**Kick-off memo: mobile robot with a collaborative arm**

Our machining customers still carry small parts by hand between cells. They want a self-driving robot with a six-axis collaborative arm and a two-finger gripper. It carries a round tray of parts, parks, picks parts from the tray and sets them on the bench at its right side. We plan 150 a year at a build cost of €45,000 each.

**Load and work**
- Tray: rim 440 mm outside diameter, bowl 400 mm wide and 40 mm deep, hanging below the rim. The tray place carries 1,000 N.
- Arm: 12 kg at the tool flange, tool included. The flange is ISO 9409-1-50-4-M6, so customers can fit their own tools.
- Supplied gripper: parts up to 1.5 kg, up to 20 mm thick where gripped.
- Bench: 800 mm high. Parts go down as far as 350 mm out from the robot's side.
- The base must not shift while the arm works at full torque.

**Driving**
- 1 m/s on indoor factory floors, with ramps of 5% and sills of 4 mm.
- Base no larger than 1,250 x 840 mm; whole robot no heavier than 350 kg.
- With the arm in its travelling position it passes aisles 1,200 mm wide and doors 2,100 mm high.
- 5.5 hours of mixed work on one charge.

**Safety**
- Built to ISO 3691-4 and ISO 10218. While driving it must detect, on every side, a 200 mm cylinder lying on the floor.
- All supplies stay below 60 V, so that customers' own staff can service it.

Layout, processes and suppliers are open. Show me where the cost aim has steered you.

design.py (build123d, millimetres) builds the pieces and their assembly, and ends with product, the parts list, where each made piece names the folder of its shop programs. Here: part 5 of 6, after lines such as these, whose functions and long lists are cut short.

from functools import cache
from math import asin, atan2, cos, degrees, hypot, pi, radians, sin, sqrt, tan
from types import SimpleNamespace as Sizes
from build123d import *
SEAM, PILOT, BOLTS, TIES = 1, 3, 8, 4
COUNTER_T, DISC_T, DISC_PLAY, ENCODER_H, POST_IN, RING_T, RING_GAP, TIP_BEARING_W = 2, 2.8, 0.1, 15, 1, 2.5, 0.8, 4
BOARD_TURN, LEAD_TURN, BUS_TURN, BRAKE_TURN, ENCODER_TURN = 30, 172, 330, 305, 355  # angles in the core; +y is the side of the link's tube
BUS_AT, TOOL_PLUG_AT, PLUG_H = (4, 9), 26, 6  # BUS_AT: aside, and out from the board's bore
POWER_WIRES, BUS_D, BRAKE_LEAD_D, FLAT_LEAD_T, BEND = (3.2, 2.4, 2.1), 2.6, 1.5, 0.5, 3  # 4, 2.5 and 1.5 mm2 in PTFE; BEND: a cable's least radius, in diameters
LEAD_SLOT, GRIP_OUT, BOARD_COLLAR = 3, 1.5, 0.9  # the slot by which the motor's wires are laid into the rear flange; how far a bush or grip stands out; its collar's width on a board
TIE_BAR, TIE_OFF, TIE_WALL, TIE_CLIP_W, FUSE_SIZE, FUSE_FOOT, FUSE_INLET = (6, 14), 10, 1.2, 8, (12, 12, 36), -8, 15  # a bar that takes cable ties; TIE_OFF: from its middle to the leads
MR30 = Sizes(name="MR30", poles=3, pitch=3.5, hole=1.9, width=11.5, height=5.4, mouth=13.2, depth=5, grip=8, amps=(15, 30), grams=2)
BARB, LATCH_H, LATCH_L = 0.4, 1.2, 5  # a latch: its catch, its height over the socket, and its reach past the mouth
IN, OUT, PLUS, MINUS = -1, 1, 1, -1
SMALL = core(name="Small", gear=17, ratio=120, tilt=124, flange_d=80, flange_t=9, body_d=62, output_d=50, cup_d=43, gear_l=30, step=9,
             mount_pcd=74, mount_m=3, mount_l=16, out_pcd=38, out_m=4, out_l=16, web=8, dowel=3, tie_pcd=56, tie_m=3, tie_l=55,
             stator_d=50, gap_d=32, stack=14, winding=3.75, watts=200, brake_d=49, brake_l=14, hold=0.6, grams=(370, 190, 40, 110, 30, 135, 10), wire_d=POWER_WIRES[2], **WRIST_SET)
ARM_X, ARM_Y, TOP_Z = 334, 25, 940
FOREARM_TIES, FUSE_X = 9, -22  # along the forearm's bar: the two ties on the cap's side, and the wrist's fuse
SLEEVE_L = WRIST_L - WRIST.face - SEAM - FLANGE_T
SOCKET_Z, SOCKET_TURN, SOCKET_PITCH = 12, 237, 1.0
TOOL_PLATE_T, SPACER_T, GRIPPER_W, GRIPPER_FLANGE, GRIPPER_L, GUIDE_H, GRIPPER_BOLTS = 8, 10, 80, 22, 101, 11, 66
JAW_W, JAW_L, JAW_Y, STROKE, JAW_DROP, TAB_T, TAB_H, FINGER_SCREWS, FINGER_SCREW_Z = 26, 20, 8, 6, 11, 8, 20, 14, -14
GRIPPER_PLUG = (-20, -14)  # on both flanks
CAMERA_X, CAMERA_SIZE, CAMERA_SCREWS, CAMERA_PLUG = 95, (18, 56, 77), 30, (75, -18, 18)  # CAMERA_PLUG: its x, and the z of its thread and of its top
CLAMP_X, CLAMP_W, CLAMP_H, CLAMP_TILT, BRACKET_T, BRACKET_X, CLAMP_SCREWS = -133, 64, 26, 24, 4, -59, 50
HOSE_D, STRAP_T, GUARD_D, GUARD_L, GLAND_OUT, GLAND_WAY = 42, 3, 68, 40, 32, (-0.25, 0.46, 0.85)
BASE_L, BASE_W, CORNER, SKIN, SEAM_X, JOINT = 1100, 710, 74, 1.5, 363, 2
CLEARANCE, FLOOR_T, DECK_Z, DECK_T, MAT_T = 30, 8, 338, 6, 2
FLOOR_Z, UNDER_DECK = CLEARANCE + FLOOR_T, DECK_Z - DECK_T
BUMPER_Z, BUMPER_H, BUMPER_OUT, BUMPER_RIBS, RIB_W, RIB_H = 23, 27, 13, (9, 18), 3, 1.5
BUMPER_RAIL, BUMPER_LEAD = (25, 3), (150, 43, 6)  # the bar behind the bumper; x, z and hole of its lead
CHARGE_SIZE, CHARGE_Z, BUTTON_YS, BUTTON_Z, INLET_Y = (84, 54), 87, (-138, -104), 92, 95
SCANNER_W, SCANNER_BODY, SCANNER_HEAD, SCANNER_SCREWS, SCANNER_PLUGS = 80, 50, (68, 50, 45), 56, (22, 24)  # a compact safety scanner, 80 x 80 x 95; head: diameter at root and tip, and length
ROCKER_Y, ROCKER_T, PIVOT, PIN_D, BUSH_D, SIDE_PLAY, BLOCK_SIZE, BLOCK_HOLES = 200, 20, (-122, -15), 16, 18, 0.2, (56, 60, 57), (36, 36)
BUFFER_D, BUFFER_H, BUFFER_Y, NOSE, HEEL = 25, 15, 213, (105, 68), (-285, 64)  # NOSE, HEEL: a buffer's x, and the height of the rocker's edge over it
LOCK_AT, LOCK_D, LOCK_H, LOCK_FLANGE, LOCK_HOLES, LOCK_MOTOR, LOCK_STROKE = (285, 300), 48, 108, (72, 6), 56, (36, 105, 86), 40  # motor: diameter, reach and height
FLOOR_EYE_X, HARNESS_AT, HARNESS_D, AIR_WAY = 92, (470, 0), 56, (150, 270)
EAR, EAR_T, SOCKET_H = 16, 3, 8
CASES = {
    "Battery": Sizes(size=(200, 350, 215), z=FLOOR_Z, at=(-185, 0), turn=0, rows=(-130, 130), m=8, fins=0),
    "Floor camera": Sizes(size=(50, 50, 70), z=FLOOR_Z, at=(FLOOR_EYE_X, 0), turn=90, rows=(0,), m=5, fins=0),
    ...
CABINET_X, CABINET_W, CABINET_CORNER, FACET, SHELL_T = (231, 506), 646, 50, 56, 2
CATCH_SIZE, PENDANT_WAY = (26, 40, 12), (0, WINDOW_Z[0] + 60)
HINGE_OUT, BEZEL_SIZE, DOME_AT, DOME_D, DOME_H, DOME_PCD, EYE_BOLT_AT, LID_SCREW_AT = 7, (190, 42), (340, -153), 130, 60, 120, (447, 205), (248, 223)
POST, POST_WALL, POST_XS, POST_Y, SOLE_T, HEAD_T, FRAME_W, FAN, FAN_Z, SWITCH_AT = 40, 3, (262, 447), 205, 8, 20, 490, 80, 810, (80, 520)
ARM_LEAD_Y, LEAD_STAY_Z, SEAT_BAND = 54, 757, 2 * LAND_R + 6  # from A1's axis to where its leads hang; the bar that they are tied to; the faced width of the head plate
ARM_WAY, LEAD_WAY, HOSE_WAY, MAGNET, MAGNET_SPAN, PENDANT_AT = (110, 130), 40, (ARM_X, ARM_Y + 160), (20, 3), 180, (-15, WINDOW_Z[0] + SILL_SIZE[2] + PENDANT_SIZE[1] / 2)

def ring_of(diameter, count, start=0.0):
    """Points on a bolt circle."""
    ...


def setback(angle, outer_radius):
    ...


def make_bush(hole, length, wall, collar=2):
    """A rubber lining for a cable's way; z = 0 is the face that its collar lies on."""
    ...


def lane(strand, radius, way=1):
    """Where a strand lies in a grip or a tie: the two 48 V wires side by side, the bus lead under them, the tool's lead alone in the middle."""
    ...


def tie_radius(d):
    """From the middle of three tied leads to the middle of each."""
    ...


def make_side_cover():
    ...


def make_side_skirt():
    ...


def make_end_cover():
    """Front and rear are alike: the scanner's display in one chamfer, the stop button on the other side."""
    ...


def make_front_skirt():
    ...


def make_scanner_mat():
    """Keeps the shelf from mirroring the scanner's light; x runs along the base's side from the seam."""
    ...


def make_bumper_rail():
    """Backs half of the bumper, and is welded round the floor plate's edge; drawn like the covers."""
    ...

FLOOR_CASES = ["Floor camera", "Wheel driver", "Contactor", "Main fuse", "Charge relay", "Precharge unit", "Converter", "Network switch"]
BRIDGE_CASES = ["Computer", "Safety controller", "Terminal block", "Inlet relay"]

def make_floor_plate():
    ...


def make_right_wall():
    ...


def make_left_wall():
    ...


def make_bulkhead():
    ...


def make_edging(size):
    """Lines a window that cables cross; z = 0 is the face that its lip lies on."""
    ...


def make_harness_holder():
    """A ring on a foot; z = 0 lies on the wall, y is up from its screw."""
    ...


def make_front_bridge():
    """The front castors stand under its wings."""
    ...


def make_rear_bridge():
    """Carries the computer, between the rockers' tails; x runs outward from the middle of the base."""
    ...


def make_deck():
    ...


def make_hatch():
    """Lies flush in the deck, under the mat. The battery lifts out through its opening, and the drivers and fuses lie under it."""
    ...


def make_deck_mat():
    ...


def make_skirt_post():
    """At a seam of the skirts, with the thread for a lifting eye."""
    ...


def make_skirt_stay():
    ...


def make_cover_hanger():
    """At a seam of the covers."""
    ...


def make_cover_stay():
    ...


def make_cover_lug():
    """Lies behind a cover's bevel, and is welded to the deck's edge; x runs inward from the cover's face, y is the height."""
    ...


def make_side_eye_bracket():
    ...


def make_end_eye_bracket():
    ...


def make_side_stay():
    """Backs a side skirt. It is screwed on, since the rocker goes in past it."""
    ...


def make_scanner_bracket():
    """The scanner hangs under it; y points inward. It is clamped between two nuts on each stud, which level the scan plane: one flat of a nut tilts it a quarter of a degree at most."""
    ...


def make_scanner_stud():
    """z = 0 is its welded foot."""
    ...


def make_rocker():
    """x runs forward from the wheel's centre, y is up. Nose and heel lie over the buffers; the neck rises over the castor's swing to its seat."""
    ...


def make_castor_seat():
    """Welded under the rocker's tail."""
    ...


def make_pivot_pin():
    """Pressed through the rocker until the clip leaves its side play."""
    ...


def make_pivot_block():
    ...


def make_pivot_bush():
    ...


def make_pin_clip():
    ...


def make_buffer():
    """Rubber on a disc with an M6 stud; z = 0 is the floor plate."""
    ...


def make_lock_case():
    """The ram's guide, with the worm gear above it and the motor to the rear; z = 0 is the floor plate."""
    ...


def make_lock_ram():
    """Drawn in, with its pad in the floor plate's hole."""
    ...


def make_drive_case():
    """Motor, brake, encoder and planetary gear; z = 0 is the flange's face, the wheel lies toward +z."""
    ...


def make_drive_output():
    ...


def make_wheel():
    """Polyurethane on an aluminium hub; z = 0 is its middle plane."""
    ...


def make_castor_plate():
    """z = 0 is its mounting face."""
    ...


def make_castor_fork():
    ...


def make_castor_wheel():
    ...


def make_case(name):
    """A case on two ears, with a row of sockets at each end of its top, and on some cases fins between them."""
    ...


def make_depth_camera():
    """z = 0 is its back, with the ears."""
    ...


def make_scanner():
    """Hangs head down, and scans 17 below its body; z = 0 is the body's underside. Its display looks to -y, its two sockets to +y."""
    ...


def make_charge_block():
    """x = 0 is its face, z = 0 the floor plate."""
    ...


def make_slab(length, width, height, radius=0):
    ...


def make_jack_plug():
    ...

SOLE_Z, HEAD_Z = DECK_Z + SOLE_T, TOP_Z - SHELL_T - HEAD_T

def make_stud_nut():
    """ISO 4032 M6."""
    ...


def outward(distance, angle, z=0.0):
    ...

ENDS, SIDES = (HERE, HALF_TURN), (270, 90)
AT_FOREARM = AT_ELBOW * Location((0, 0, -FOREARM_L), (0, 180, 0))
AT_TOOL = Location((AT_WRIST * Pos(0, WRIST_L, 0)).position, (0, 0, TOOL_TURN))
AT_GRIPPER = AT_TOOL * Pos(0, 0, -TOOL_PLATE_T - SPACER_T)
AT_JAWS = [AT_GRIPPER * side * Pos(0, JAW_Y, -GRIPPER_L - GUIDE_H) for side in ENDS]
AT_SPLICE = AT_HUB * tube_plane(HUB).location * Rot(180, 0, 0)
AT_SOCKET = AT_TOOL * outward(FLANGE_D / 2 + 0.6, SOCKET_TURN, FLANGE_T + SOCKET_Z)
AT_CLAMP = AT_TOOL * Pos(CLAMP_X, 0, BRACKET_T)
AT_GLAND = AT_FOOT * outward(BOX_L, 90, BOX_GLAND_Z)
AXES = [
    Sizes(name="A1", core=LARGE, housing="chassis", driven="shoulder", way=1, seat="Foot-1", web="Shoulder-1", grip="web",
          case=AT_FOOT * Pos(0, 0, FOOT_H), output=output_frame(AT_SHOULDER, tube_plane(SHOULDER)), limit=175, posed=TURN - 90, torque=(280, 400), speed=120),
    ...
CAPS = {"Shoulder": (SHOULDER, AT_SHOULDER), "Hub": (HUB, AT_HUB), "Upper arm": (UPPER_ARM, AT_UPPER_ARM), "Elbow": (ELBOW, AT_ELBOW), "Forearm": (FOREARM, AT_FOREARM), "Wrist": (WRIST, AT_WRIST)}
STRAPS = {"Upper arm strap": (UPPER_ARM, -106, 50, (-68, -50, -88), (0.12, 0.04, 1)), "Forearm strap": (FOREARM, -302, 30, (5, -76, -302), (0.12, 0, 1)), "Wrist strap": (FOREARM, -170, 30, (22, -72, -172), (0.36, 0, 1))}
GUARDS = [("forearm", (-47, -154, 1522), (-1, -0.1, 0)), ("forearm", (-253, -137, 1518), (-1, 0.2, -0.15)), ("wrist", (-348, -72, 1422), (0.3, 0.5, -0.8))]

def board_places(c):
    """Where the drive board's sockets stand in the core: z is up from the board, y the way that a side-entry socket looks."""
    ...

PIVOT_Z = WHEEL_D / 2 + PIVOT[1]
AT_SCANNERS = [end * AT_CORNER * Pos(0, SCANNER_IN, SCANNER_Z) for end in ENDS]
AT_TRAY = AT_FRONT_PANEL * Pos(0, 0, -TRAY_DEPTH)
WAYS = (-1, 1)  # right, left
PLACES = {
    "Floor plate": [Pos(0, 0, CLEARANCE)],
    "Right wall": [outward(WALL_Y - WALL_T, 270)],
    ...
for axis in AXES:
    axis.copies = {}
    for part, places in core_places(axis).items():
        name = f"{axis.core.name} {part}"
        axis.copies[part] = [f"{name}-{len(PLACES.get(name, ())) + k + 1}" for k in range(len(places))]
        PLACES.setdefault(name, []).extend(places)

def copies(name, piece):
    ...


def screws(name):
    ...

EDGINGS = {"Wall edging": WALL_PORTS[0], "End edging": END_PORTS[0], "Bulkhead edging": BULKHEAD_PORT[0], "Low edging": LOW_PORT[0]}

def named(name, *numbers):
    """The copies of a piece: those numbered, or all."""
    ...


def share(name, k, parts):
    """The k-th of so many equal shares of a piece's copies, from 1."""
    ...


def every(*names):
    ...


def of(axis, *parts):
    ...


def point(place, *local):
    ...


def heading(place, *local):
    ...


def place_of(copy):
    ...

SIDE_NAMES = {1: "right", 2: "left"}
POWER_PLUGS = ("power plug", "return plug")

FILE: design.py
def all_joins():
    join = lambda how, base, others: [[copy, base, how] for copy in others]
    joins = [  # the welds are MIG fillets; those of the shell are dressed flush
        *join("weld", "Floor plate-1", every("Right wall", "Left wall", "Bulkhead", "Bumper rail", "Skirt post", "Skirt stay")), *join("weld", "Bulkhead-1", every("Front bridge", "Right wall", "Left wall")),
        *join("weld", "Bulkhead-2", every("Rear bridge", "Right wall", "Left wall")), *join("weld", "Front bridge-1", every("Right wall", "Left wall")),
        *join("weld", "Deck-1", every("Cover hanger", "Cover stay", "Cover lug", "End eye bracket", "Scanner stud")), *join("weld", "Sole plate-1", every("Cabinet post")), *join("weld", "Head plate-1", every("Cabinet post")),
        *join("weld", "Fan plate-1", named("Cabinet post", 1, 2)), *join("weld", "Fan plate-2", named("Cabinet post", 3, 4)), *join("weld", "Cabinet shell-1", every("Cabinet lid", "Side rail", "Front rail")),
        *join("weld", "Pendant tray-1", every("Tray shelf", "Front panel")), *join("weld", "Front panel-1", every("Hinge leaf")), *join("weld", "Door-1", every("Hinge knuckle")),
        ["Camera bezel-1", "Cabinet shell-1", "glue"], ["Radio-1", "Cabinet lid-1", "glue"],
        ["Sill mat-1", "Tray shelf-1", "glue"], ["Scanner mat-1", "Front skirt-1", "glue"], ["Scanner mat-2", "Rear skirt-1", "glue"],
        *([roof, skirt, "weld"] for roof, skirt in zip(every("Side roof", "End roof"), every("Side skirt", "Front skirt", "Rear skirt"))),
        *([bumper, rail, "glue"] for bumper, rail in zip(every("Bumper"), every("Bumper rail"))),
        *(pressed for k, wall in enumerate(every("Right wall", "Left wall"), 1) for pressed in join("press", wall, named("Wall edging", k) + share("End edging", k, 2))),
        *join("press", "Bulkhead-1", ["Bulkhead edging-1", "Low edging-1"]), ["Bulkhead edging-2", "Bulkhead-2", "press"],
        *join("glue", "Charge block-1", every("Charge plate")),  # the plates come moulded into their block
        ["Lid bush-1", "Head plate-1", "press"], ["Harness bush-1", "Deck-1", "press"], ["Pendant bush-1", "Pendant tray-1", "press"],
        *(pressed for k, rail in enumerate(every("Side rail", "Front rail"), 1) for pressed in join("press", rail, share("Clinch nut", k, 6))),
        ["Door pull-1", "Door-1", "snap"], ["Door catch-1", "Pendant tray-1", "glue"], *join("glue", "Pendant-1", every("Pendant magnet")), *join("magnet", "Pendant tray-1", every("Pendant magnet")),
        *([insert, peg, "press"] for insert, peg in zip(every("Peg insert"), every("Peg"))), *join("press", "Head plate-1", every("Foot dowel", "Foot diamond pin")), ["Splice dowel-1", "Upper arm-1", "press"], ["Tool dowel-1", "Tool flange-1", "press"],
        *([f"{name} gasket-1", f"{name} cap-1", "glue"] for name in CAPS), ["Upper arm strap-1", "Upper arm-1", "tie"], *join("tie", "Forearm-1", every("Forearm strap", "Wrist strap")),
        *join("clamp", "Lead stay-1", share("Arm lead tie", 1, 2)), *join("clamp", "Upper arm-1", share("Arm lead tie", 2, 2)), *join("clamp", "Forearm-1", every("Wrist lead tie", "Wrist fuse")),
    ]
    for k in (1, 2):
        joins += [[f"Castor seat-{k}", f"Rocker-{k}", "weld"], ["Lead stay-1", f"Fan plate-{k}", "weld"], [f"Pivot pin-{k}", f"Rocker-{k}", "press"],
                  *join("press", f"Pivot block-{k}", share("Pivot bush", k, 2)), *join("glue", f"End cover-{k}", share("Light strip", k, 2))]
    for axis in AXES:
        carrier, shaft, output, tube, board = of(axis, "motor carrier", "input shaft", "reducer output", "cable tube", "drive board")
        joins += [*join("glue", carrier, of(axis, "stator")), *join("press", carrier, of(axis, "shaft seal")), *join("glue", shaft, of(axis, "rotor", "motor ring")),
                  *join("glue", tube, of(axis, "output ring")), *join("solder", board, of(axis, "power socket", "motor socket")),
                  *join("press", shaft, of(axis, "wave generator", "brake hub", "inner ring")), *join("press", output, of(axis, "cable tube", "dowel")), *join("press", tube, of(axis, "tip inner ring", "V-ring")),
                  *join("press", axis.seat, of(axis, "seat dowel")), *join("press", axis.web, of(axis, "cable bush", "web grip")), [*of(axis, "lead sleeve", "rear flange"), "press"],
                  *join("press", board, of(axis, "board bush", "board grip")), *([plug, socket, "snap"] for part in POWER_PLUGS for plug, socket in zip(of(axis, part), of(axis, "power socket")))]
    return joins


def hinge(name, on, moves, place, way=1, **more):
    return {"name": name, "type": "hinge", "on": on, "moves": moves, "at": point(place), "axis": heading(place, 0, 0, way), **more}


def swing(x, z):
    """How far the rocker turns until its edge at height z meets the buffer at x."""
    far, top = abs(x - PIVOT[0]) + BUFFER_D / 2, FLOOR_Z + BUFFER_H - PIVOT_Z
    return round(degrees(asin((z - PIVOT_Z) / hypot(far, top)) - atan2(top, far)), 2)


# 3.6 degrees each way let a wheel lie 17 mm over or under the line of its castors: the foot or crest of an 8% ramp.
# Each wheel bears 670 N, and 1,050 N under the full deck load. At a friction of 0.6 the pair grip with 800 N: their rated torque gives 555 N, and a 5 mm sill takes 580 N at the front castors.
# With the locks set and the arm over the deck, each pad bears 770 N and each wheel 540 N; they hold 490 N m of yaw, against 400 from A1's peak or brake.
BUMP, DROP, DOOR_SWING = swing(*HEEL), swing(*NOSE), 184.1


def all_joints():
    joints = [hinge("door", "chassis", "door", PLACES["Hinge leaf"][0], -1, range=[0, DOOR_SWING], holds_by="hand")]  # shut, its magnetic catch holds it
    for axis in AXES:  # the ranges are the bare arm's; the controller narrows them where cable box, cabinet, floor or the hose's length forbid
        links = (axis.housing, axis.driven)[::axis.way]
        joints += [hinge(axis.name, *links, axis.case, axis.way, range=[-axis.limit - axis.posed, axis.limit - axis.posed]), hinge(f"{axis.name} rotor", axis.housing, f"{axis.name} rotor", axis.case)]
    for (k, side), way in zip(SIDE_NAMES.items(), WAYS):
        joints += [hinge(f"{side} rocker", "chassis", f"{side} rocker", place_of(f"Pivot pin-{k}"), -way, range=[-DROP, BUMP]), hinge(f"{side} wheel", f"{side} rocker", f"{side} wheel", place_of(f"Wheel-{k}"), way),
                   {"name": f"{side} lock", "type": "slide", "on": "chassis", "moves": f"{side} lock", "at": point(place_of(f"Lock ram-{k}")), "axis": DOWN, "range": [0, LOCK_STROKE]},
                   {"name": f"jaw {k}", "type": "slide", "on": "tool", "moves": f"jaw {k}", "at": point(AT_JAWS[k - 1]), "axis": heading(AT_JAWS[k - 1], 0, 1, 0), "range": [-STROKE, STROKE]}]
    for k in range(1, 5):
        carrier = f"{SIDE_NAMES[k]} rocker" if k in SIDE_NAMES else "chassis"
        joints += [hinge(f"swivel {k}", carrier, f"castor fork {k}", place_of(f"Castor fork-{k}")), hinge(f"castor {k}", f"castor fork {k}", f"castor wheel {k}", place_of(f"Castor wheel-{k}"), -1)]
    return joints


# ================================================================ cables
def way_point(body, place, at, toward=None):
    return [body, point(place, *at), toward and heading(place, *toward)]


def cable(d, finish, *points):
    """points: way points, or bare coordinates on the chassis; one without a heading takes it from its neighbours."""
    points = [p if isinstance(p[0], str) else ["chassis", list(p), None] for p in points]
    for k, p in enumerate(points):
        before, after = (Vector(p[1]) - Vector(points[max(k - 1, 0)][1]), Vector(points[min(k + 1, len(points) - 1)][1]) - Vector(p[1]))
        toward = Vector(p[2]) if p[2] else sum((v.normalized() for v in (before, after) if v.length), Vector())
        points[k] = [p[0], p[1], [round(v, 3) + 0.0 for v in toward.normalized()]]
    return {"d": d, "finish": finish, "through": points}


def on(body, place, *points):
    return [(body, (place * Pos(*p)).position) for p in points]


def laid(d, finish, corners):
    """A cable that runs straight from corner to corner, and rounds each with its least radius. corners: (body, point)."""
    ways = [(b - a).normalized() for (_, a), (_, b) in zip(corners, corners[1:])]
    points = [(*corners[0], ways[0])]
    for (body, corner), before, after in zip(corners[1:], ways, ways[1:]):
        back = setback(before.get_angle(after), BEND * d)
        points += [(body, corner - before * back, before), (body, corner + after * back, after)]
    points.append((*corners[-1], ways[-1]))
    apart = [p for p, last in zip(points, [None, *points]) if not last or (p[1] - last[1]).length > 0.5]
    return cable(d, finish, *([body, point(Pos(at)), list(way)] for body, at, way in apart))


def power_pin(c, side, way):
    """Where a wire leaves its plug, in the core's frame. side: IN or OUT; way: the pin's side of the socket."""
    reach = c.power.mouth + c.power.grip
    return Vector(side * c.power_at[0] + way * c.power.pitch / 2, c.power_at[1], c.back_z) + ((0, 0, -reach) if c.upright else (0, reach, -c.power.height / 2))


def over_board(c, strand):
    """The z at which a lead crosses the board, clear of its plugs. strand: PLUS, MINUS, or a small plug's name."""
    return c.back_z - (max(GRIP_OUT + BEND * c.wire_d, c.power.height + LATCH_H + c.wire_d) if strand in (PLUS, MINUS) else PLUG_H + BEND * BUS_D)


def tube_lead(axis, strand, beyond):
    """From over the board through the cable tube, so far beyond the driven link's web."""
    c = axis.core
    at = lane(strand, c.lane_r, -c.power.plus)
    return on(axis.housing, axis.case, (*at, over_board(c, strand))) + on(axis.driven, axis.case, (*at, SEAM + PILOT + c.web + beyond))


def hub_lead(axis, strand, side, beyond):
    """From a plug, round in a loop over the board, into the board's grip and through the cable tube."""
    c, top = axis.core, over_board(axis.core, strand)
    if strand in (PLUS, MINUS):
        pin, r, spread = power_pin(c, side, strand * c.power.plus), BEND * c.wire_d, (c.wire_d + 0.2) * (strand * c.power.plus == side)
        turn, beside = pin.Y + r + spread, power_pin(c, side, -side).X - side * (2 * r + spread)
        loop = [tuple(pin), (pin.X, turn, pin.Z), (beside, turn, top), (beside, turn - 2 * r - spread, top)]
    else:
        plug = board_places(c)["tool" if strand == "tool" else "bus hub"].position
        loop = [(plug.X, plug.Y, c.back_z - PLUG_H), (plug.X, plug.Y, top)]
    return on(axis.housing, axis.case, *loop) + tube_lead(axis, strand, beyond)


def rim_lead(axis, strand, side, reach, beside=3, plug="bus rim"):
    """From a plug toward the link's tube, until it is reach from the core's axis. beside: the bus lead's lane, in half pitches outward from the outlet, or from the inlet if negative."""
    c = axis.core
    if strand in (PLUS, MINUS):
        pin = power_pin(c, side, strand * c.power.plus)
        return on(axis.housing, axis.case, tuple(pin), (pin.X, reach, pin.Z))
    at, (x, y, z), top = board_places(c)[plug].position, power_pin(c, OUT if beside > 0 else IN, beside), over_board(c, strand)
    return on(axis.housing, axis.case, (at.X, at.Y, c.back_z - PLUG_H), (at.X, at.Y, top), (x, 8 if beside > 0 else at.Y, top), (x, y, z), (x, reach, z))


def axial_lead(axis, strand, side, plug):
    """From a plug, away from the board along the core's axis."""
    c = axis.core
    if strand not in (PLUS, MINUS):
        corners = [(*tuple(board_places(c)[plug].position)[:2], c.back_z - PLUG_H)]
    else:
        pin = power_pin(c, side, strand * c.power.plus)
        corners = [tuple(pin), *[(pin.X, ARM_LEAD_Y, pin.Z)] * (not c.upright)]
    return on(axis.housing, axis.case, *corners, (*corners[-1][:2], c.back_z - 40))


def tied(body, copy, d, strand, way, flip=1, back=None):
    """Through a tie for leads of diameter d, along its z (way 1) or against it. back: (x, y) to where the leads then double back."""
    (u, v), run = lane(strand, tie_radius(d), flip), 4 * d
    corners = [(u, v, -way * run), (u, v, way * run)]
    if back:
        inward_ = (u * back[0] + v * back[1]) / hypot(*back)
        x, y = (at + to * (1 - 2 * inward_ / hypot(*back)) for at, to in zip((u, v), back))
        corners[1:] = [(u, v, way * (run + d - inward_)), (x, y, way * (run + d - inward_)), (x, y, -way * run)]
    return on(body, place_of(copy), *corners)


def arm_cables():
    a1, a2, a3, a4, a5, a6 = AXES
    cables = []
    feed, under_a1, low, high = named("Arm lead tie")
    a4_loop, onward, a5_loop = named("Wrist lead tie")
    fuse = lambda *points: on("forearm", place_of("Wrist fuse-1"), *points)
    for strand, finish, (thick, middle, thin), socket in ((PLUS, "#c8501e rubber", POWER_WIRES, -18), (MINUS, "black rubber", POWER_WIRES, -6), ("bus", "#3c9a46 rubber", (BUS_D,) * 3, 9)):
        arm_tie = lambda body, copy, way, **more: tied(body, copy, POWER_WIRES[0], strand, way, **more)
        wrist_tie = lambda copy, way, **more: tied("forearm", copy, BUS_D, strand, way, **more)
        to_a4, a4_inlet = rim_lead(a3, strand, OUT, 60) + tube_lead(a4, strand, 10)[::-1], axial_lead(a4, strand, IN, "bus hub")[::-1]
        if strand == PLUS:
            inlet = fuse((0, -FUSE_SIZE[1] / 2, FUSE_INLET))
            up = wrist_tie(a4_loop, 1, flip=-1)
            roll = [to_a4 + up[:1] + on("forearm", place_of(a4_loop), (*lane(PLUS, tie_radius(BUS_D), -1), FUSE_INLET)) + inlet, fuse((0, 0, FUSE_FOOT), (0, 0, FUSE_FOOT - 12)) + a4_inlet]
        else:
            roll = [to_a4 + wrist_tie(a4_loop, 1, flip=-1, back=(14 if strand == "bus" else -14, 14)) + a4_inlet]
        a5_hub = tube_lead(a5, strand, 10)
        across_board = on("forearm", a5.case, (lane(strand, SMALL.lane_r, -SMALL.power.plus)[0], 40, over_board(SMALL, strand)))
        runs = [(thick, on("chassis", Pos(*terminal("Arm controller", 1, socket)[1]), (0, 0, 0), (0, 0, 40)) + arm_tie("chassis", feed, 1) + axial_lead(a1, strand, IN, "bus rim")[::-1]),
                (thick, rim_lead(a2, strand, IN, 64) + tube_lead(a1, strand, 14)[::-1] + arm_tie("chassis", under_a1, -1, back=(-ARM_LEAD_Y, 0)) + axial_lead(a1, strand, OUT, "bus hub")[::-1]),
                (thick, hub_lead(a2, strand, OUT, 50) + arm_tie("upper arm", low, -1) + arm_tie("upper arm", high, 1, flip=-1) + hub_lead(a3, strand, IN, 59)[::-1]),
                *((middle, corners) for corners in roll),
                (thin, axial_lead(a4, strand, OUT, "bus rim") + wrist_tie(onward, 1, flip=-1) + rim_lead(a5, strand, IN, 44, -3, "bus hub")[::-1]),
                (thin, rim_lead(a6, strand, IN, 44, 1) + a5_hub[::-1] + across_board + wrist_tie(a5_loop, -1, back=(-20, 0)) + rim_lead(a5, strand, OUT, 44)[::-1])]
        cables += [laid(d, finish, corners) for d, corners in runs]
    cables.append(laid(BUS_D, "black rubber", hub_lead(a6, "tool", OUT, SLEEVE_L - PILOT - SMALL.web - SOCKET_Z) + on("tool", AT_SOCKET, (0, 0, -10))))
    for axis in AXES:
        c, places = axis.core, {name: axis.case * place for name, place in board_places(axis.core).items()}
        for pole, (x, y) in enumerate(ring_of(c.lead_d - c.phase_d, 3, LEAD_TURN)):
            share_ = max(1, (c.board_d / 2 - 4) / c.lead_r)
            notch = [(k * c.lead_at[0] + x, k * c.lead_at[1] + y, z) for k, z in ((1, c.carrier_z + 1), (1, c.rear_z - 2), (share_, c.brake_z + 1))]
            plug = [((pole - 1) * MR30.pitch, MR30.mouth + MR30.grip + out, MR30.height / 2) for out in (1.4 * BEND * c.phase_d, 0)]
            cables.append(laid(c.phase_d, "#8a4a2a rubber", on(axis.housing, axis.case, *notch) + on(axis.housing, places["motor"], *plug)))
        rim, deck = (c.head_d - c.board_d) / 2 + 6, c.head_z + TIP_BEARING_W / 2 - c.board_z
        cables += [laid(BRAKE_LEAD_D, "#2a4a9a rubber", on(axis.housing, places["brake"], (0, 0, ENCODER_H), (0, 0, PLUG_H))),
                   laid(FLAT_LEAD_T, "grey rubber", on(axis.housing, places["encoder"], (0, rim, deck), (0, 0, deck), (0, 0, PLUG_H)))]
    return cables


def terminal(name, end, y=0.0, k=1, down=False):
    """A socket on top of a bought case, at its end -1 or 1."""
    size = CASES[name].size
    return way_point("chassis", place_of(f"{name}-{k}"), (0.4 * end * size[0], y, size[2] + SOCKET_H), (0, 0, -1 if down else 1))


def into(name, end, y=0.0, k=1):
    return terminal(name, end, y, k, True)


def behind(copy, z, *xy, toward=(0, 0, 1)):
    """The back of a unit that looks along its z."""
    return way_point("chassis", place_of(copy), (*(xy or (0, 0)), z), toward)

def base_cables():
    red, black, grey, yellow, blue = "#b82020 rubber", "black rubber", "grey rubber", "#d8b820 rubber", "#2a4a9a rubber"
    rising = lambda *at: ["chassis", list(at), UP]
    up = lambda y, row=0: [(HARNESS_AT[0] - 20 + 14 * row, y, 272), *(rising(HARNESS_AT[0] - 12 + 14 * row, y, z) for z in (UNDER_DECK - 10, DECK_Z))]
    inside = lambda y, row=0: [*up(y, row), (436 + 6 * row, y + 22 * row, 398 - 10 * row), *(rising(433, y + 36 * row, z) for z in (470, 620))]
    to_key = lambda y, x: [*up(y, 1), (442, y + 22, 388), (430, 64 + y / 2, 455), behind("Main switch-1", -18, x, -9.5, toward=(0, 1, 0))]
    to_scanner = lambda k, way: way_point("chassis", AT_SCANNERS[k - 1], (way * SCANNER_PLUGS[0], SCANNER_W / 2 + 6, SCANNER_PLUGS[1]), (0, -1, 0))
    from_switch = lambda y, z: [terminal("Network switch", 1, y), (222, 250, z - 25), *aft(1, z)[2::-1]]
    aft = lambda way, z: [(322, way * 100, z), (268, way * 150, z), (236, way * 198, z), (180, way * 224, z), (-75, way * 224, z), (-290, way * 224, z)]  # outside the long walls, clear of the battery's way out
    aboard = lambda way, z: [(-350, way * 222, z), (-392, way * 196, z), (-398, way * 140, z)]
    to_block = lambda y: [(350, y, 100), (305, y, 128), (306, y + 6, 200), (350, y + 14, 250)]
    cables = [
        cable(10, red, terminal("Battery", 1, -20), (-50, -20, 305), (60, -12, 200), into("Main fuse", -1)),
        cable(10, black, terminal("Battery", 1, 20), (-45, 24, 306), (200, 40, 240), (345, 36, 240), into("Terminal block", -1, 10)),
        cable(10, red, terminal("Main fuse", 1), (192, 38, 140), into("Contactor", 1)),
        cable(10, red, terminal("Contactor", -1), (149, 0, 178), into("Contactor", -1, 0, 2)),
        cable(10, red, terminal("Contactor", 1, 0, 2), (250, -50, 205), (350, 10, 236), into("Terminal block", -1, -8)),
        cable(5, red, terminal("Main fuse", 1, -6), (230, -36, 135), into("Converter", -1)),
        cable(3, red, terminal("Main fuse", 1, 14), (225, 40, 190), (330, 84, 240), (372, 112, 232), into("Terminal block", 1, 16)),
        cable(4, red, terminal("Contactor", 1, -10), (150, 92, 165), into("Precharge unit", 1)),
        cable(4, red, terminal("Precharge unit", -1), (118, 64, 150), into("Contactor", -1, -10)),
        cable(3, yellow, terminal("Safety controller", 1, 6), (320, 24, 270), (150, 104, 205), into("Precharge unit", 1, -8)),
        cable(6, red, terminal("Terminal block", 1, -16), (418, 70, 235), *inside(4), (395, 40, 675), into("Arm controller", 1, -40)),
        cable(6, red, terminal("Converter", 1), (310, 90, 205), (365, 118, 225), into("Terminal block", 1, 10)),
        cable(12, "#c8501e rubber", terminal("Terminal block", -1), (410, 24, 232), *inside(14), (395, 70, 665), into("Arm controller", 1, -30)),
        cable(6, blue, terminal("Safety controller", 1, -20), *inside(-4), (395, -60, 655), into("Arm controller", -1, -30)),
        cable(5, red, terminal("Terminal block", 1, -10), (400, 50, 262), into("Safety controller", 1, 20)),
        cable(5, red, terminal("Terminal block", 1), (370, 112, 240), *aft(1, 250), *aboard(1, 250), into("Computer", 1, 0)),
        cable(5, blue, terminal("Safety controller", -1, 20), (358, -112, 246), *aft(-1, 250), *aboard(-1, 250), into("Computer", -1, 0)),
        cable(4, blue, terminal("Computer", -1, -24), *aboard(-1, 244)[::-1], *aft(-1, 244)[:1:-1], (226, -130, 232), (120, -50, 205), way_point("chassis", place_of("Floor camera-1"), (-20, 0, 78), (0, 0, -1))),
        cable(8, red, way_point("chassis", place_of("Charge block-1"), (-35, 0, 50), (-1, 0, 0)), (440, 0, 88), (350, 0, 88), (305, -4, 118), (240, -24, 150), (140, -48, 160), into("Charge relay", 1)),
        cable(8, red, terminal("Charge relay", -1), (112, -84, 150), (170, -32, 140), into("Main fuse", 1, -8)),
        cable(8, black, way_point("chassis", place_of("Charge block-1"), (-35, 24, 50), (-1, 0, 0)), (440, 24, 92), *to_block(24), into("Terminal block", -1, 14)),
        cable(6, black, behind("Charge inlet-1", -34, -6, 0, toward=(0, 0, -1)), (430, 58, 100), *to_block(33), into("Terminal block", -1, 6)),
        cable(3, yellow, terminal("Safety controller", -1, 6), (320, -104, 256), (180, -110, 200), into("Charge relay", -1, 8)),
        cable(6, red, behind("Charge inlet-1", -34, toward=(0, 0, -1)), (474, 108, 112), (462, 132, 190), (400, 146, 232), into("Inlet relay", 1)),
        cable(6, red, terminal("Inlet relay", -1), (315, 72, 222), (235, 30, 160), into("Main fuse", 1, 8)),
        cable(3, red, behind("Charge inlet-1", -34, 0, 6, toward=(0, 0, -1)), (472, 76, 120), (464, 40, 200), *to_key(16, 3)),
        cable(3, red, terminal("Inlet relay", -1, -8), (385, 60, 250), *to_key(11, -3)),
        cable(3, black, terminal("Inlet relay", -1, 8), (356, 62, 222), into("Terminal block", -1, 16)),
        cable(3, yellow, behind("Charge inlet-1", -34, 0, -6, toward=(0, 0, -1)), (474, 68, 110), (464, 28, 180), (450, -15, 240), into("Safety controller", 1, -32)),
        cable(4, blue, terminal("Battery", -1), (-305, 4, 288), (-350, 30, 265), into("Computer", 1, -24)),
        cable(3, yellow, terminal("Battery", 1, -40), (-45, -42, 302), (200, -44, 262), (335, -42, 262), into("Safety controller", 1, 33)),
        cable(3, red, *from_switch(-8, 234), (368, 108, 234), into("Terminal block", 1, 6)),
        cable(4, blue, *from_switch(-3, 240), (400, 40, 246), *inside(-2, 1), (415, -30, 690), into("Arm controller", -1, -40)),
        cable(4, blue, *from_switch(2, 246), (400, 34, 252), *inside(-8, 1), (415, -70, 760), rising(DOME_AT[0] + 8, DOME_AT[1], HEAD_Z - 20), behind("Radio-1", 0, 8, 0)),
        cable(4, blue, *from_switch(7, 252), (385, 0, 272), (392, -150, 256), (408, -192, 245), to_scanner(1, 1)),
        cable(4, blue, terminal("Network switch", -1, 6), (120, 250, 222), (60, 230, 264), (-75, 230, 264), (-290, 230, 264), (-380, 232, 250), to_scanner(2, -1)),
        cable(4, blue, terminal("Network switch", -1, -4), (118, 244, 212), (60, 216, 244), (-75, 216, 244), (-290, 216, 244), *aboard(1, 244), into("Computer", 1, 12)),
        *(cable(3, grey, behind(copy, -34, toward=(0, 0, -1)), (470, -70, 96), (400, -24, 92), (345, -14, 92), (305, -16, 125), (306, -24, 200), (350, -30, 250), into("Safety controller", 1, 28)) for copy in named("Push button")),
        cable(4, grey, terminal("Battery", 1), (-45, 4, 306), (200, 6, 250), (400, -6, 240), *up(-14), (436, -12, 398), (432, 40, 450), behind("Main switch-1", -14, 0, -10, toward=(0, 1, 0))),
        cable(6, black, terminal("Arm controller", -1, -50), (410, -50, 690), way_point("chassis", AT_TRAY, (*PENDANT_WAY, SHELL_T), (0, 0, 1))),
        cable(3, red, terminal("Arm controller", -1, 0), (340, -135, 760), rising(*DOME_AT, HEAD_Z - 20), behind("Radio-1", 0)),
        cable(4, blue, terminal("Arm controller", 1, -60), (425, 60, 760), (428, 30, 868), (468, 8, 885), behind("Depth camera-5", 12, 0, -12.5, toward=(0, 1, 0))),
        cable(13, black, terminal("Arm controller", 1, 20), (345, 158, 760), rising(*HOSE_WAY, HEAD_Z - 20), rising(*HOSE_WAY, TOP_Z + 12), behind("Hose gland-1", -10), behind("Hose gland-1", GLAND_OUT)),
    ]
    for k, way in ((1, -1), (2, 1)):
        driver, side = 3 - k, SIDE_NAMES[k]
        cables += [
            cable(8, red, terminal("Terminal block", way, -way * 4), (340, 40 + way * 70, 250), (285, way * 130, 215), into("Wheel driver", 1, 0, driver)),
            cable(4, yellow, terminal("Safety controller", way, 10), (325, -70 + way * 50, 255), (275, way * 140, 215), into("Wheel driver", 1, 14, driver)),
            cable(10, "#c8501e rubber", terminal("Wheel driver", -1, 0, driver), (70, way * 115, 215), way_point(f"{side} rocker", place_of(f"Drive case-{k}"), (0, 49, -120), (0, -1, 0))),
            cable(3, yellow, terminal("Safety controller", way, 0), (320, -60 + way * 40, 262), (215, way * 66, 200), into("Contactor", 1, 12, driver)),
            cable(3, yellow, terminal("Safety controller", 1, way * 6 - 26), *inside(way * 4 - 14), (415, way * 130, 790), (405, way * 195, 885), (412, way * 245, 896), behind(f"Stop button-{k + 2}", -34, toward=None)),
            cable(3, red, terminal("Arm controller", way, 50), (310, way * 170, 700), (330, way * 238, 728), behind(f"Fan-{k}", 12, 0, -FAN / 2, toward=(0, 1, 0))),
            *(cable(d, finish, terminal(source, way, 4), *aft(way, z)[:3], (x, way * 245, 185), (x, way * 258, 138), ["chassis", [x, way * (LOCK_AT[1] - LOCK_MOTOR[0] / 2), FLOOR_Z + LOCK_MOTOR[2]], [0, way, 0]])
              for d, finish, source, x, z in ((4, red, "Terminal block", 246, 228), (3, yellow, "Safety controller", 253, 222))),
            cable(4, blue, terminal("Computer", way, -12), *aboard(way, 238)[::-1], (-290, way * 224, 238), (-150, way * 226, 238), (-105, way * 245, 195), (-105, way * 300, 125), behind(f"Depth camera-{k}", 12, way * 45, 0, toward=(-way, 0, 0))),
        ]
    for k, end in enumerate(ENDS, 1):
        at = lambda *p: point(end, *p)
        safety = lambda y, way, z, *ahead: [terminal("Safety controller", -1, y), *(ahead if k == 1 else [(380, way * 40 - 70, z), *aft(way, z)])]
        cables += [
            cable(5, yellow, *safety(-10, 1, 262, (398, -155, 255), (396, -205, 245)), *[at(400, -216, 248)] * (k == 2), to_scanner(k, -1 if k == 1 else 1)),
            cable(3, yellow, *safety(-20, -1, 262, (395, 0, 280), (396, 190, 268)), at(393, 270, 269), behind(f"Stop button-{k}", -34)),
            cable(3, yellow, *safety(-30, 1, 268, (370, -122, 262), *aft(-1, 262)[:3])[:7], at(190, -244, 240 + 8 * k), at(170, -266, 150), at(152, -312, 62),
                  ["chassis", at(BUMPER_LEAD[0], SKIN - BUMPER_RAIL[1] - BASE_W / 2, BUMPER_LEAD[1]), heading(end, 0, -1, 0)]),
            cable(4, blue, terminal("Computer", 1, 24), *([*aboard(1, 256)[::-1], *aft(1, 256)[::-1]] if k == 1 else []), at(450, 80, 262), at(510, 82, 232), behind(f"Depth camera-{k + 2}", 12, 45, 0, toward=(-1, 0, 0))),
            *(cable(2.5, red, terminal("Computer", way * (3 - 2 * k), 30 + 2 * k), *([*aboard(way, 274)[::-1], *aft(way, 274)[:2:-1], (360, way * 228, 276)] if k == 1 else aboard(-way, 270)[:0:-1]),
                    at(402, way * 290, 286), at(440, way * 332, 294), behind(copy, -5, way * 38, -4))
              for copy, way in zip(share("Light strip", k, 2), WAYS)),
        ]
    return cables


def outer_cables():
    """The dress pack, and the leads that leave its end.
    From the gland to the first eye the hose is 1,000 long: setting down at the right side, with A1 in the middle of its range, takes 840 of it. As the arm stands, the spare length bows out
    250 beyond the base's left side, and the scanners' fields are wider there by as much. How far it bows out is"""
    bow = [["chassis", list(at), list(way)] for at, way in (((380, 570, 1150), (0, 0.55, 0.85)), ((365, 580, 1320), (-0.1, -0.45, 0.9)), ((355, 350, 1485), (-0.1, -0.85, 0.55)))]
    free = lambda body, *at: [body, list(at), None]
    eye = lambda body, name, way: way_point(body, place_of(f"{name}-1"), STRAPS[name][3], [way * v for v in STRAPS[name][4]])
    guard = lambda k: [GUARDS[k][0], list(GUARDS[k][1]), list(GUARDS[k][2])]
    socket = AT_CLAMP * Location((0, 0, CLAMP_H - 2), (0, -CLAMP_TILT, 0))
    on_tool = lambda at, toward=None: way_point("tool", AT_TOOL, at, toward)
    hose = cable(HOSE_D, "#151618 plastic", way_point("chassis", AT_GLAND * Pos(0, 0, GLAND_OUT), [v * 4 for v in GLAND_WAY], GLAND_WAY), *bow,
                 eye("upper arm", "Upper arm strap", 1), free("upper arm", 282, 236, 1759), free("upper arm", 268, 180, 1808), free("elbow", 254, 100, 1817),
                 free("elbow", 241, 8, 1789), free("elbow", 225, -69, 1719), free("forearm", 186, -94, 1642),
                 eye("forearm", "Forearm strap", 1), eye("forearm", "Wrist strap", 1), guard(0), guard(1), free("wrist", -331, -108, 1477), guard(2), way_point("tool", socket, (0, 0, 19), (0, 0, -1)))
    return [
        hose,
        cable(6, "#4cae4c rubber", way_point("tool", socket, (2, -3, 19), (0, 0, -1)), on_tool((CLAMP_X + 4, -3, -8), (0.15, 0, -1)), on_tool((-78, 30, -92), (1, 0.8, -0.2)), on_tool((-12, 70, -62), (0.5, 0.1, 1)),
              on_tool((8, 68, 10), (0.2, -0.1, 1)), on_tool((50, 34, 54), (0.6, -0.8, 0)), on_tool((CAMERA_PLUG[0], 0, CAMERA_PLUG[2]), (0, 0, -1))),
        cable(5, "black rubber", way_point("tool", socket, (-2, 4, 19), (0, 0, -1)), on_tool((CLAMP_X - 2, 5, -8), (0.15, 0, -1)), on_tool((-82, 40, -94), (1, 0.8, -0.2)), on_tool((2, 84, -70), (0.5, 0.1, 1)),
              way_point("tool", AT_GRIPPER * outward(GRIPPER_W / 2, 90), (*GRIPPER_PLUG, 6), (0, 0, -1))),
        cable(5, "black rubber", way_point("tool", AT_SOCKET, (0, 0, 6), (0, 0, 1)), on_tool((-52, -62, 10)), on_tool((-42, -72, -22)), way_point("tool", AT_GRIPPER * outward(GRIPPER_W / 2, 270), (*GRIPPER_PLUG, 6), (0.3, 0, -1))),
    ]


# ================================================================ order of assembly
UP, DOWN, FORWARD, BACK = [0, 0, 1], [0, 0, -1], [1, 0, 0], [-1, 0, 0]


def put(copies_, way=None, travel=400):
    copies_ = [copies_] if isinstance(copies_, str) else copies_
    return {"put": copies_, **({"from": way, "travel": travel} if way else {})}


def along_z(copies_, travel=200, way=1):
    """Each copy comes along its own z, as a screw does; those of one heading share a step."""
    steps = {}
    for copy in copies_:
        steps.setdefault(tuple(heading(place_of(copy), 0, 0, way)), []).append(copy)
    return [put(names, list(toward), travel) for toward, names in steps.items()]


def group(name, steps, way=None, travel=400):
    return [{"group": name, "steps": steps}, put(f"@{name}", way, travel)]


def panel_steps(unit, nut, collar=()):
    return [*along_z(collar, 40), *along_z([unit], 60), *along_z(named("Panel nut", nut), 40, -1)]


def plug_steps(plugs, kind):
    """Each is brought down on the board in front of its socket, and pushed home."""
    moves = [(0, kind.depth + 0.5, 0), (0, 0, kind.height + 0.5), (0, -kind.mouth, 0), (0, 0, 60)]
    return [{"put": [plug], "path": [heading(place_of(plug), *move) for move in moves]} for plug in plugs]


def core_steps(axis):
    """A core is built and run in on the bench, then goes into its casting from the output's side.
    All that is pressed on the shaft goes on while both its ends are open to the ram, and the output's dowel while its cup is open to the anvil; the reducer then slides over the wave generator."""
    front, rear = heading(axis.case), heading(axis.case, 0, 0, -1)
    bearings = list(zip(of(axis, "inner ring"), of(axis, "outer ring")))
    shaft = [put(of(axis, "input shaft")), put(of(axis, "rotor"), rear, 100), put(list(bearings[0]), front, 60)]
    flange = [put(of(axis, "rear flange")), put(of(axis, "lead sleeve"), rear, 20)]
    reducer = [put(of(axis, "reducer case", "reducer output")), put(of(axis, "dowel"), front, 30), put(of(axis, "cable tube"), front, 160), put(of(axis, "V-ring"), rear, 130)]
    board = [put(of(axis, "drive board")), put(of(axis, "power socket"), rear, 20), put(of(axis, "motor socket"), front, 20), put(of(axis, "board bush", "board grip"), rear, 20), *plug_steps(of(axis, "motor plug"), MR30)]
    steps = [put(of(axis, "motor carrier")), put(of(axis, "stator"), rear, 80), put(of(axis, "wave washer"), rear, 60), *group(f"{axis.name} shaft", shaft, rear, 130), put(of(axis, "shaft seal"), front, 40),
             *group(f"{axis.name} flange", flange, rear, 50), put(list(bearings[1]), rear, 50), put(of(axis, "brake hub"), rear, 40), put(of(axis, "wave generator"), front, 40),
             put(of(axis, "brake", "brake disc"), rear, 50), put(of(axis, "motor ring"), rear, 20), put(of(axis, "O-ring"), front, 40), *group(f"{axis.name} reducer", reducer, front, 160),
             put(of(axis, "tie screw"), rear, 100), put(of(axis, "encoder head"), rear, 40), put(of(axis, "tip inner ring", "tip outer ring"), rear, 30), put(of(axis, "output ring"), rear, 20),
             *group(f"{axis.name} board", board, rear, 30), put(of(axis, "board screw"), rear, 40)]
    buried = axis.core.upright  # no cap lies over A4's board: its long leads go into the forearm ahead of it, plugged and latched, and are drawn up and tied under the forearm's cap
    plugs = [step for part in POWER_PLUGS for step in (along_z(of(axis, part), 40) if buried else plug_steps(of(axis, part), axis.core.power))]
    return [put(of(axis, "seat dowel"), front, 40), *group(f"{axis.name} core", steps + plugs * buried, front, 160), put(of(axis, "mount screw"), front, 40), *plugs * (not buried)]


def cap_steps(name):
    link, place = CAPS[name]
    cap = [put(f"{name} cap-1"), put(f"{name} gasket-1", heading(place, 0, 1, 0), 170)]
    return [*group(f"{name.lower()} cap", cap, heading(place, 0, -1, 0), 170), *along_z(share("Cap screw", list(CAPS).index(name) + 1, 6), 120)]


def arm_steps():
    a1, a2, a3, a4, a5, a6 = AXES
    bolted = lambda axis: [put(of(axis, "output screw"), heading(axis.case), 22), put(of(axis, "cable bush", "web grip"), heading(axis.case), 16)]
    way_in = lambda x: [heading(AT_FOREARM, *move) for move in ((0, 0, 20), (-x, 0, 50), (0, -120, 0))]  # through the cap's opening, and down onto the bar
    through_cap = [{"put": [clip], "path": way_in(x)} for clip, x in zip(every("Wrist fuse", "Wrist lead tie"), (FUSE_X, 0, -FOREARM_TIES, FOREARM_TIES))]
    forearm = [put("Forearm-1"), *core_steps(a4), *through_cap, *core_steps(a5), put("Elbow-1", heading(a4.case), 60), *bolted(a4), *core_steps(a3), put("Wrist-1", heading(a5.case), 60), *bolted(a5), *core_steps(a6),
               put("Tool sleeve-1", DOWN, 60), *bolted(a6), *along_z(every("Tool socket"), 30), put("Tool flange-1", DOWN, 30), *along_z(every("Flange screw"), 30), put("Tool dowel-1", DOWN, 30),
               *cap_steps("Wrist"), *cap_steps("Forearm"), *cap_steps("Elbow")]
    upper_arm = [put("Upper arm-1"), *along_z(share("Arm lead tie", 2, 2), 30), *along_z(every("Splice dowel"), 30), put("Arm hub-1", heading(AT_SPLICE), 60), *along_z(every("Splice screw"), 22)]
    plate = [put("Tool plate-1"), *group("camera", [put("Tool camera-1"), put("Camera plug-1", heading(AT_TOOL, -1, 0, 0), 20)], DOWN, 40), *along_z(every("Camera screw"), 30), put("Hose bracket-1", UP, 30), put("Hose clamp-1", UP, 30), *along_z(every("Bracket screw"), 30)]
    gripper = [put(every("Gripper", "Jaw")), *(step for k in (1, 2) for step in (put(f"Finger-{k}", DOWN, 60), *along_z(share("Finger washer", k, 2), 30), *along_z(share("Finger screw", k, 2), 30)))]
    foot = [put("Foot-1"), *along_z(every("Hose gland"), 40), *core_steps(a1)]
    return [put(every("Foot dowel", "Foot diamond pin"), UP, 40), *group("foot", foot, UP, 200), *along_z(every("Foot screw"), 160), put("Shoulder-1", UP, 60), *bolted(a1), *core_steps(a2), *cap_steps("Shoulder"),
            *group("upper arm", upper_arm, heading(a2.case), 100), *bolted(a2), *cap_steps("Hub"), *group("forearm", forearm, heading(a3.case, 0, 0, -1), 100), *bolted(a3), *cap_steps("Upper arm"),
            *group("tool plate", plate, DOWN, 100), *along_z(every("Tool screw"), 30), put("Gripper spacer-1", DOWN, 100), *group("gripper", gripper, DOWN, 100), *along_z(every("Gripper screw"), 220),
            *({"put": named(name), "in_place": "tied"} for name in STRAPS), put(every("Hose guard"), UP, 300)]


def base_steps():
    frame = [put("Floor plate-1"), put(every("Bulkhead"), UP), put("Front bridge-1", FORWARD), put("Rear bridge-1", BACK), put(every("Right wall", "Left wall"), UP), put(every("Skirt post", "Skirt stay"), UP),
             put("Bumper rail-1", FORWARD, 600), put("Bumper rail-2", BACK, 600), *along_z(every(*EDGINGS), 20)]
    over_rail = BUMPER_Z + BUMPER_RAIL[0] + 0.5
    steps = [*frame, put(every("Buffer"), UP, 30)]
    for k, way in zip((1, 2), WAYS):
        out, back = [0, way, 0], [0, -way, 0]
        block = [put(f"Pivot block-{k}"), *along_z(share("Pivot bush", k, 2), 30)]
        rocker = [put(f"Rocker-{k}"), put(f"Castor seat-{k}", DOWN, 20), put(f"Pivot pin-{k}", back, 100), put([f"Drive case-{k}", f"Drive output-{k}"], back, 80), *along_z(share("Drive screw", k, 2), 190), *group(f"block {k}", block, out, 80), put(f"Pin clip-{k}", BACK, 40)]
        steps += [{"group": f"rocker {k}", "steps": rocker}, {"put": [f"@rocker {k}"], "path": [[0, 0, over_rail - FLOOR_Z], [0, way * 400, 0]]},
                  *along_z(share("Block screw", k, 2), 80), put([f"Lock case-{k}", f"Lock ram-{k}"], UP, 320), *along_z(share("Lock screw", k, 2), 300),
                  {"put": [f"Wheel-{k}"], "path": [[0, way * 21, 0], [0, 0, over_rail], [0, way * 200, 0]]}, *along_z(share("Wheel screw", k, 2), 140)]
    steps += [*(put([f"Castor {part}-{k}" for part in ("plate", "fork", "wheel")], DOWN, 140) for k in range(1, 5)), *along_z(every("Castor screw"), 120),
              put([case for case in every(*FLOOR_CASES, *BRIDGE_CASES, "Side eye bracket", "Side stay") if case != "Network switch-1"], UP, 320), {"put": ["Network switch-1"], "path": [[0, 0, 120], [0, 200, 0]]},
              put(every("Charge block", "Charge plate"), UP, 320), *along_z(every("Case screw", "Floor screw"), 300),
              *along_z(every("Harness holder"), 60), *along_z(every("Holder screw"), 60)]
    skirt = [put("Front skirt-1"), put("End roof-1", UP, 20), *(step for k, unit in enumerate(every("Push button", "Charge inlet"), 5) for step in panel_steps(unit, k)), put("Scanner mat-1", [0, -1, 0], 120)]
    rear = [put("Rear skirt-1"), put("End roof-2", UP, 20), put("Scanner mat-2", [0, 1, 0], 120)]
    steps += [put("Bumper-1", FORWARD, 600), put("Bumper-2", BACK, 600), *along_z(every("Bumper screw"), 30), *group("front skirt", skirt, FORWARD, 250), *group("rear skirt", rear, BACK, 250)]
    scanners = [step for k in (1, 2) for step in group(f"scanner {k}", [put(f"Scanner-{k}"), put(f"Scanner bracket-{k}", UP, 20), *along_z(share("Scanner screw", k, 2), 30)], DOWN, 130)]
    deck = [put("Deck-1"), put(every("Cover hanger", "Cover stay", "End eye bracket", "Scanner stud"), DOWN, 60), put(every("Cover lug"), UP, 30), put(every("Harness bush"), DOWN, 100),
            put(share("Stud nut", 1, 2), DOWN, 40), *scanners, put(share("Stud nut", 2, 2), DOWN, 70)]
    return steps + [*group("deck", deck, UP, 220), *along_z(every("Deck screw"), 30), *along_z(named("Depth camera", 1, 2, 3, 4), 60), *along_z(named("Eye screw")[:8], 40), *along_z(every("Jack plug"), 30)]


def cabinet_steps():
    frame = [put("Sole plate-1"), put(every("Cabinet post"), UP, 50), *along_z(every("Fan plate"), 50), put("Lead stay-1", UP, 200), put("Head plate-1", UP, 50), *along_z(share("Arm lead tie", 1, 2), 30), *along_z(every("Fan"), 50), *along_z(every("Fan screw"), 40),
             *along_z(named("Depth camera", 5), 50), *along_z(named("Eye screw", 9, 10), 40)]
    nuts = [share("Clinch nut", k, 6) for k in range(1, 7)]
    rails_ = [step for rail, its in zip(every("Side rail", "Front rail"), nuts) for step in group(rail.lower(), [put(rail), *along_z(its, 20)], heading(place_of(its[0])), 100)]
    shell = [put("Cabinet shell-1"), *rails_, put("Cabinet lid-1", UP, 620),
             *along_z(every("Camera bezel"), 20), *(step for k in (3, 4) for step in panel_steps(f"Stop button-{k}", k, named("Stop collar", k)))]
    front = [put("Pendant tray-1"), put(every("Tray shelf"), FORWARD, 80), put("Front panel-1", FORWARD, 40), *(put([f"Hinge leaf-{k}", f"Hinge knuckle-{k}"], FORWARD, 30) for k in (1, 2)),
             {"put": ["Door catch-1"], "path": [[0, -14, 0], [60, 0, 0]]}, *panel_steps("Main switch-1", 8), put("Door-1", [0, 1, 0]), put("Pendant bush-1", BACK, 20), put("Door pull-1", FORWARD, 30)]
    return [*group("frame", frame, UP, 100), *along_z(every("Cabinet bolt"), 40), *along_z(every("Cabinet nut"), 20), put("Arm controller-1", FORWARD, 300), *along_z(every("Controller screw"), 270), *group("shell", shell, UP, 620),
            *along_z(every("Lid screw", "Eye bolt"), 40), put(every("Radio", "Lid bush"), UP, 30), put("Dome-1", UP, 60), *along_z(every("Dome screw"), 70), *group("front", front, FORWARD, 120),
            *along_z(every("Side panel"), 40), *along_z(every("Panel screw"), 30), put("Sill mat-1", FORWARD, 80), *group("pendant", [put("Pendant-1"), put(every("Pendant magnet"), BACK, 20)], FORWARD, 80)]


def cover_steps():
    steps = [put("Battery-1", UP, 320), *along_z(every("Battery screw"), 300), put("Hatch-1", UP, 40), *along_z(every("Hatch screw"), 30)]
    for k, way in zip((1, 2), WAYS):
        steps += [*group(f"side skirt {k}", [put(f"Side skirt-{k}"), put(f"Side roof-{k}", UP, 20)], [0, way, 0], 120), put(f"Side cover-{k}", [0, way, 0], 120)]
    for k, way in ((1, FORWARD), (2, BACK)):
        steps += group(f"end cover {k}", [put(f"End cover-{k}"), *along_z(share("Light strip", k, 2), 50, -1), *panel_steps(f"Stop button-{k}", k, named("Stop collar", k))], way, 250)
    pegs = [step for peg, insert in zip(every("Peg"), every("Peg insert")) for step in group(peg.lower(), [put(peg), put(insert, DOWN, 20)], UP, 30)]
    fixture = [put("Fixture base-1"), put(every("Fixture block", "Fixture post"), UP, 40), put("Fixture top-1", UP, 40), *pegs, *along_z(every("Peg screw"), 70)]
    return steps + [*along_z(every("Cover screw", "Bevel screw"), 30), put("Deck mat-1", UP, 100), *along_z(every("Mat screw"), 30), *group("fixture", fixture, UP, 150), *along_z(every("Fixture sleeve"), 70), *along_z(every("Fixture screw"), 70)]


if __name__ == "__main__":
    assembly = Compound(children=[
        *copies("Floor plate", make_floor_plate()),  # Floor plate
        *copies("Right wall", make_right_wall()),  # Right wall
        *copies("Left wall", make_left_wall()),  # Left wall
        *copies("Bulkhead", make_bulkhead()),  # Bulkhead
        *copies("Front bridge", make_front_bridge()),  # Front bridge
        *copies("Rear bridge", make_rear_bridge()),  # Rear bridge
        *copies("Bumper rail", make_bumper_rail()),  # Bumper rail
        *copies("Wall edging", make_edging(EDGINGS["Wall edging"])),  # Wall edging
        *copies("End edging", make_edging(EDGINGS["End edging"])),  # End edging
        *copies("Bulkhead edging", make_edging(EDGINGS["Bulkhead edging"])),  # Bulkhead edging
        *copies("Low edging", make_edging(EDGINGS["Low edging"])),  # Low edging
        *copies("Harness holder", make_harness_holder()),  # Harness holder
        *screws("Holder screw"),  # Holder screw
        *copies("Skirt post", make_skirt_post()),  # Skirt post
        *copies("Skirt stay", make_skirt_stay()),  # Skirt stay
        *copies("Side stay", make_side_stay()),  # Side stay
        *copies("Jack plug", make_jack_plug()),  # Jack plug
        *copies("Deck", make_deck()),  # Deck
        *copies("Harness bush", make_bush(HARNESS_D, DECK_T, 3)),  # Harness bush
        *screws("Deck screw"),  # Deck screw
        *copies("Hatch", make_hatch()),  # Hatch
        *screws("Hatch screw"),  # Hatch screw
        *copies("Deck mat", make_deck_mat()),  # Deck mat
        *copies("Cover hanger", make_cover_hanger()),  # Cover hanger
        *copies("Cover stay", make_cover_stay()),  # Cover stay
        *copies("Cover lug", make_cover_lug()),  # Cover lug
        *screws("Bevel screw"),  # Bevel screw
        *screws("Mat screw"),  # Mat screw
        *copies("Castor plate", make_castor_plate()),  # Castor plate
        *copies("Castor fork", make_castor_fork()),  # Castor fork
        *copies("Castor wheel", make_castor_wheel()),  # Castor wheel
        *screws("Castor screw"),  # Castor screw
        *copies("Rocker", make_rocker()),  # Rocker
        *copies("Castor seat", make_castor_seat()),  # Castor seat
        *copies("Pivot pin", make_pivot_pin()),  # Pivot pin
        *copies("Pivot block", make_pivot_block()),  # Pivot block
        *copies("Pivot bush", make_pivot_bush()),  # Pivot bush
        *copies("Pin clip", make_pin_clip()),  # Pin clip
        *screws("Block screw"),  # Block screw
        *copies("Buffer", make_buffer()),  # Buffer
        *copies("Lock case", make_lock_case()),  # Lock case
        *copies("Lock ram", make_lock_ram()),  # Lock ram
        *screws("Lock screw"),  # Lock screw
        *copies("Drive case", make_drive_case()),  # Drive case
        *copies("Drive output", make_drive_output()),  # Drive output
        *screws("Drive screw"),  # Drive screw
        *copies("Wheel", make_wheel()),  # Wheel
        *screws("Wheel screw"),  # Wheel screw
        *copies("Battery", make_case("Battery")),  # Battery
        *copies("Floor camera", make_case("Floor camera")),  # Floor camera
        *copies("Wheel driver", make_case("Wheel driver")),  # Wheel driver
        *copies("Contactor", make_case("Contactor")),  # Contactor
        *copies("Main fuse", make_case("Main fuse")),  # Main fuse
        *copies("Charge relay", make_case("Charge relay")),  # Charge relay
        *copies("Precharge unit", make_case("Precharge unit")),  # Precharge unit
        *copies("Network switch", make_case("Network switch")),  # Network switch
        *copies("Inlet relay", make_case("Inlet relay")),  # Inlet relay
        *copies("Converter", make_case("Converter")),  # Converter
        *copies("Computer", make_case("Computer")),  # Computer
        *copies("Safety controller", make_case("Safety controller")),  # Safety controller
        *copies("Terminal block", make_case("Terminal block")),  # Terminal block
        *copies("Arm controller", make_case("Arm controller")),  # Arm controller
        *screws("Battery screw"),  # Battery screw
        *screws("Case screw"),  # Case screw
        *screws("Controller screw"),  # Controller screw
        *copies("Charge block", make_charge_block()),  # Charge block
        *copies("Charge plate", make_slab(CHARGE_SIZE[0] - 14.4, 13.6, 3)),  # Charge plate
        *screws("Floor screw"),  # Floor screw
        *copies("Side eye bracket", make_side_eye_bracket()),  # Side eye bracket
        *copies("End eye bracket", make_end_eye_bracket()),  # End eye bracket
        *copies("Depth camera", make_depth_camera()),  # Depth camera
        *screws("Eye screw"),  # Eye screw
        *copies("Scanner", make_scanner()),  # Scanner
        *copies("Scanner bracket", make_scanner_bracket()),  # Scanner bracket
        *screws("Scanner screw"),  # Scanner screw
        *copies("Scanner stud", make_scanner_stud()),  # Scanner stud
        *copies("Stud nut", make_stud_nut()),  # Stud nut
        *copies("Scanner mat", make_scanner_mat()),  # Scanner mat
        *copies("Side cover", make_side_cover()),  # Side cover
        *copies("Side skirt", make_side_skirt()),  # Side skirt
        *copies("End cover", make_end_cover()),  # End cover
        *copies("Front skirt", make_front_skirt()),  # Front skirt
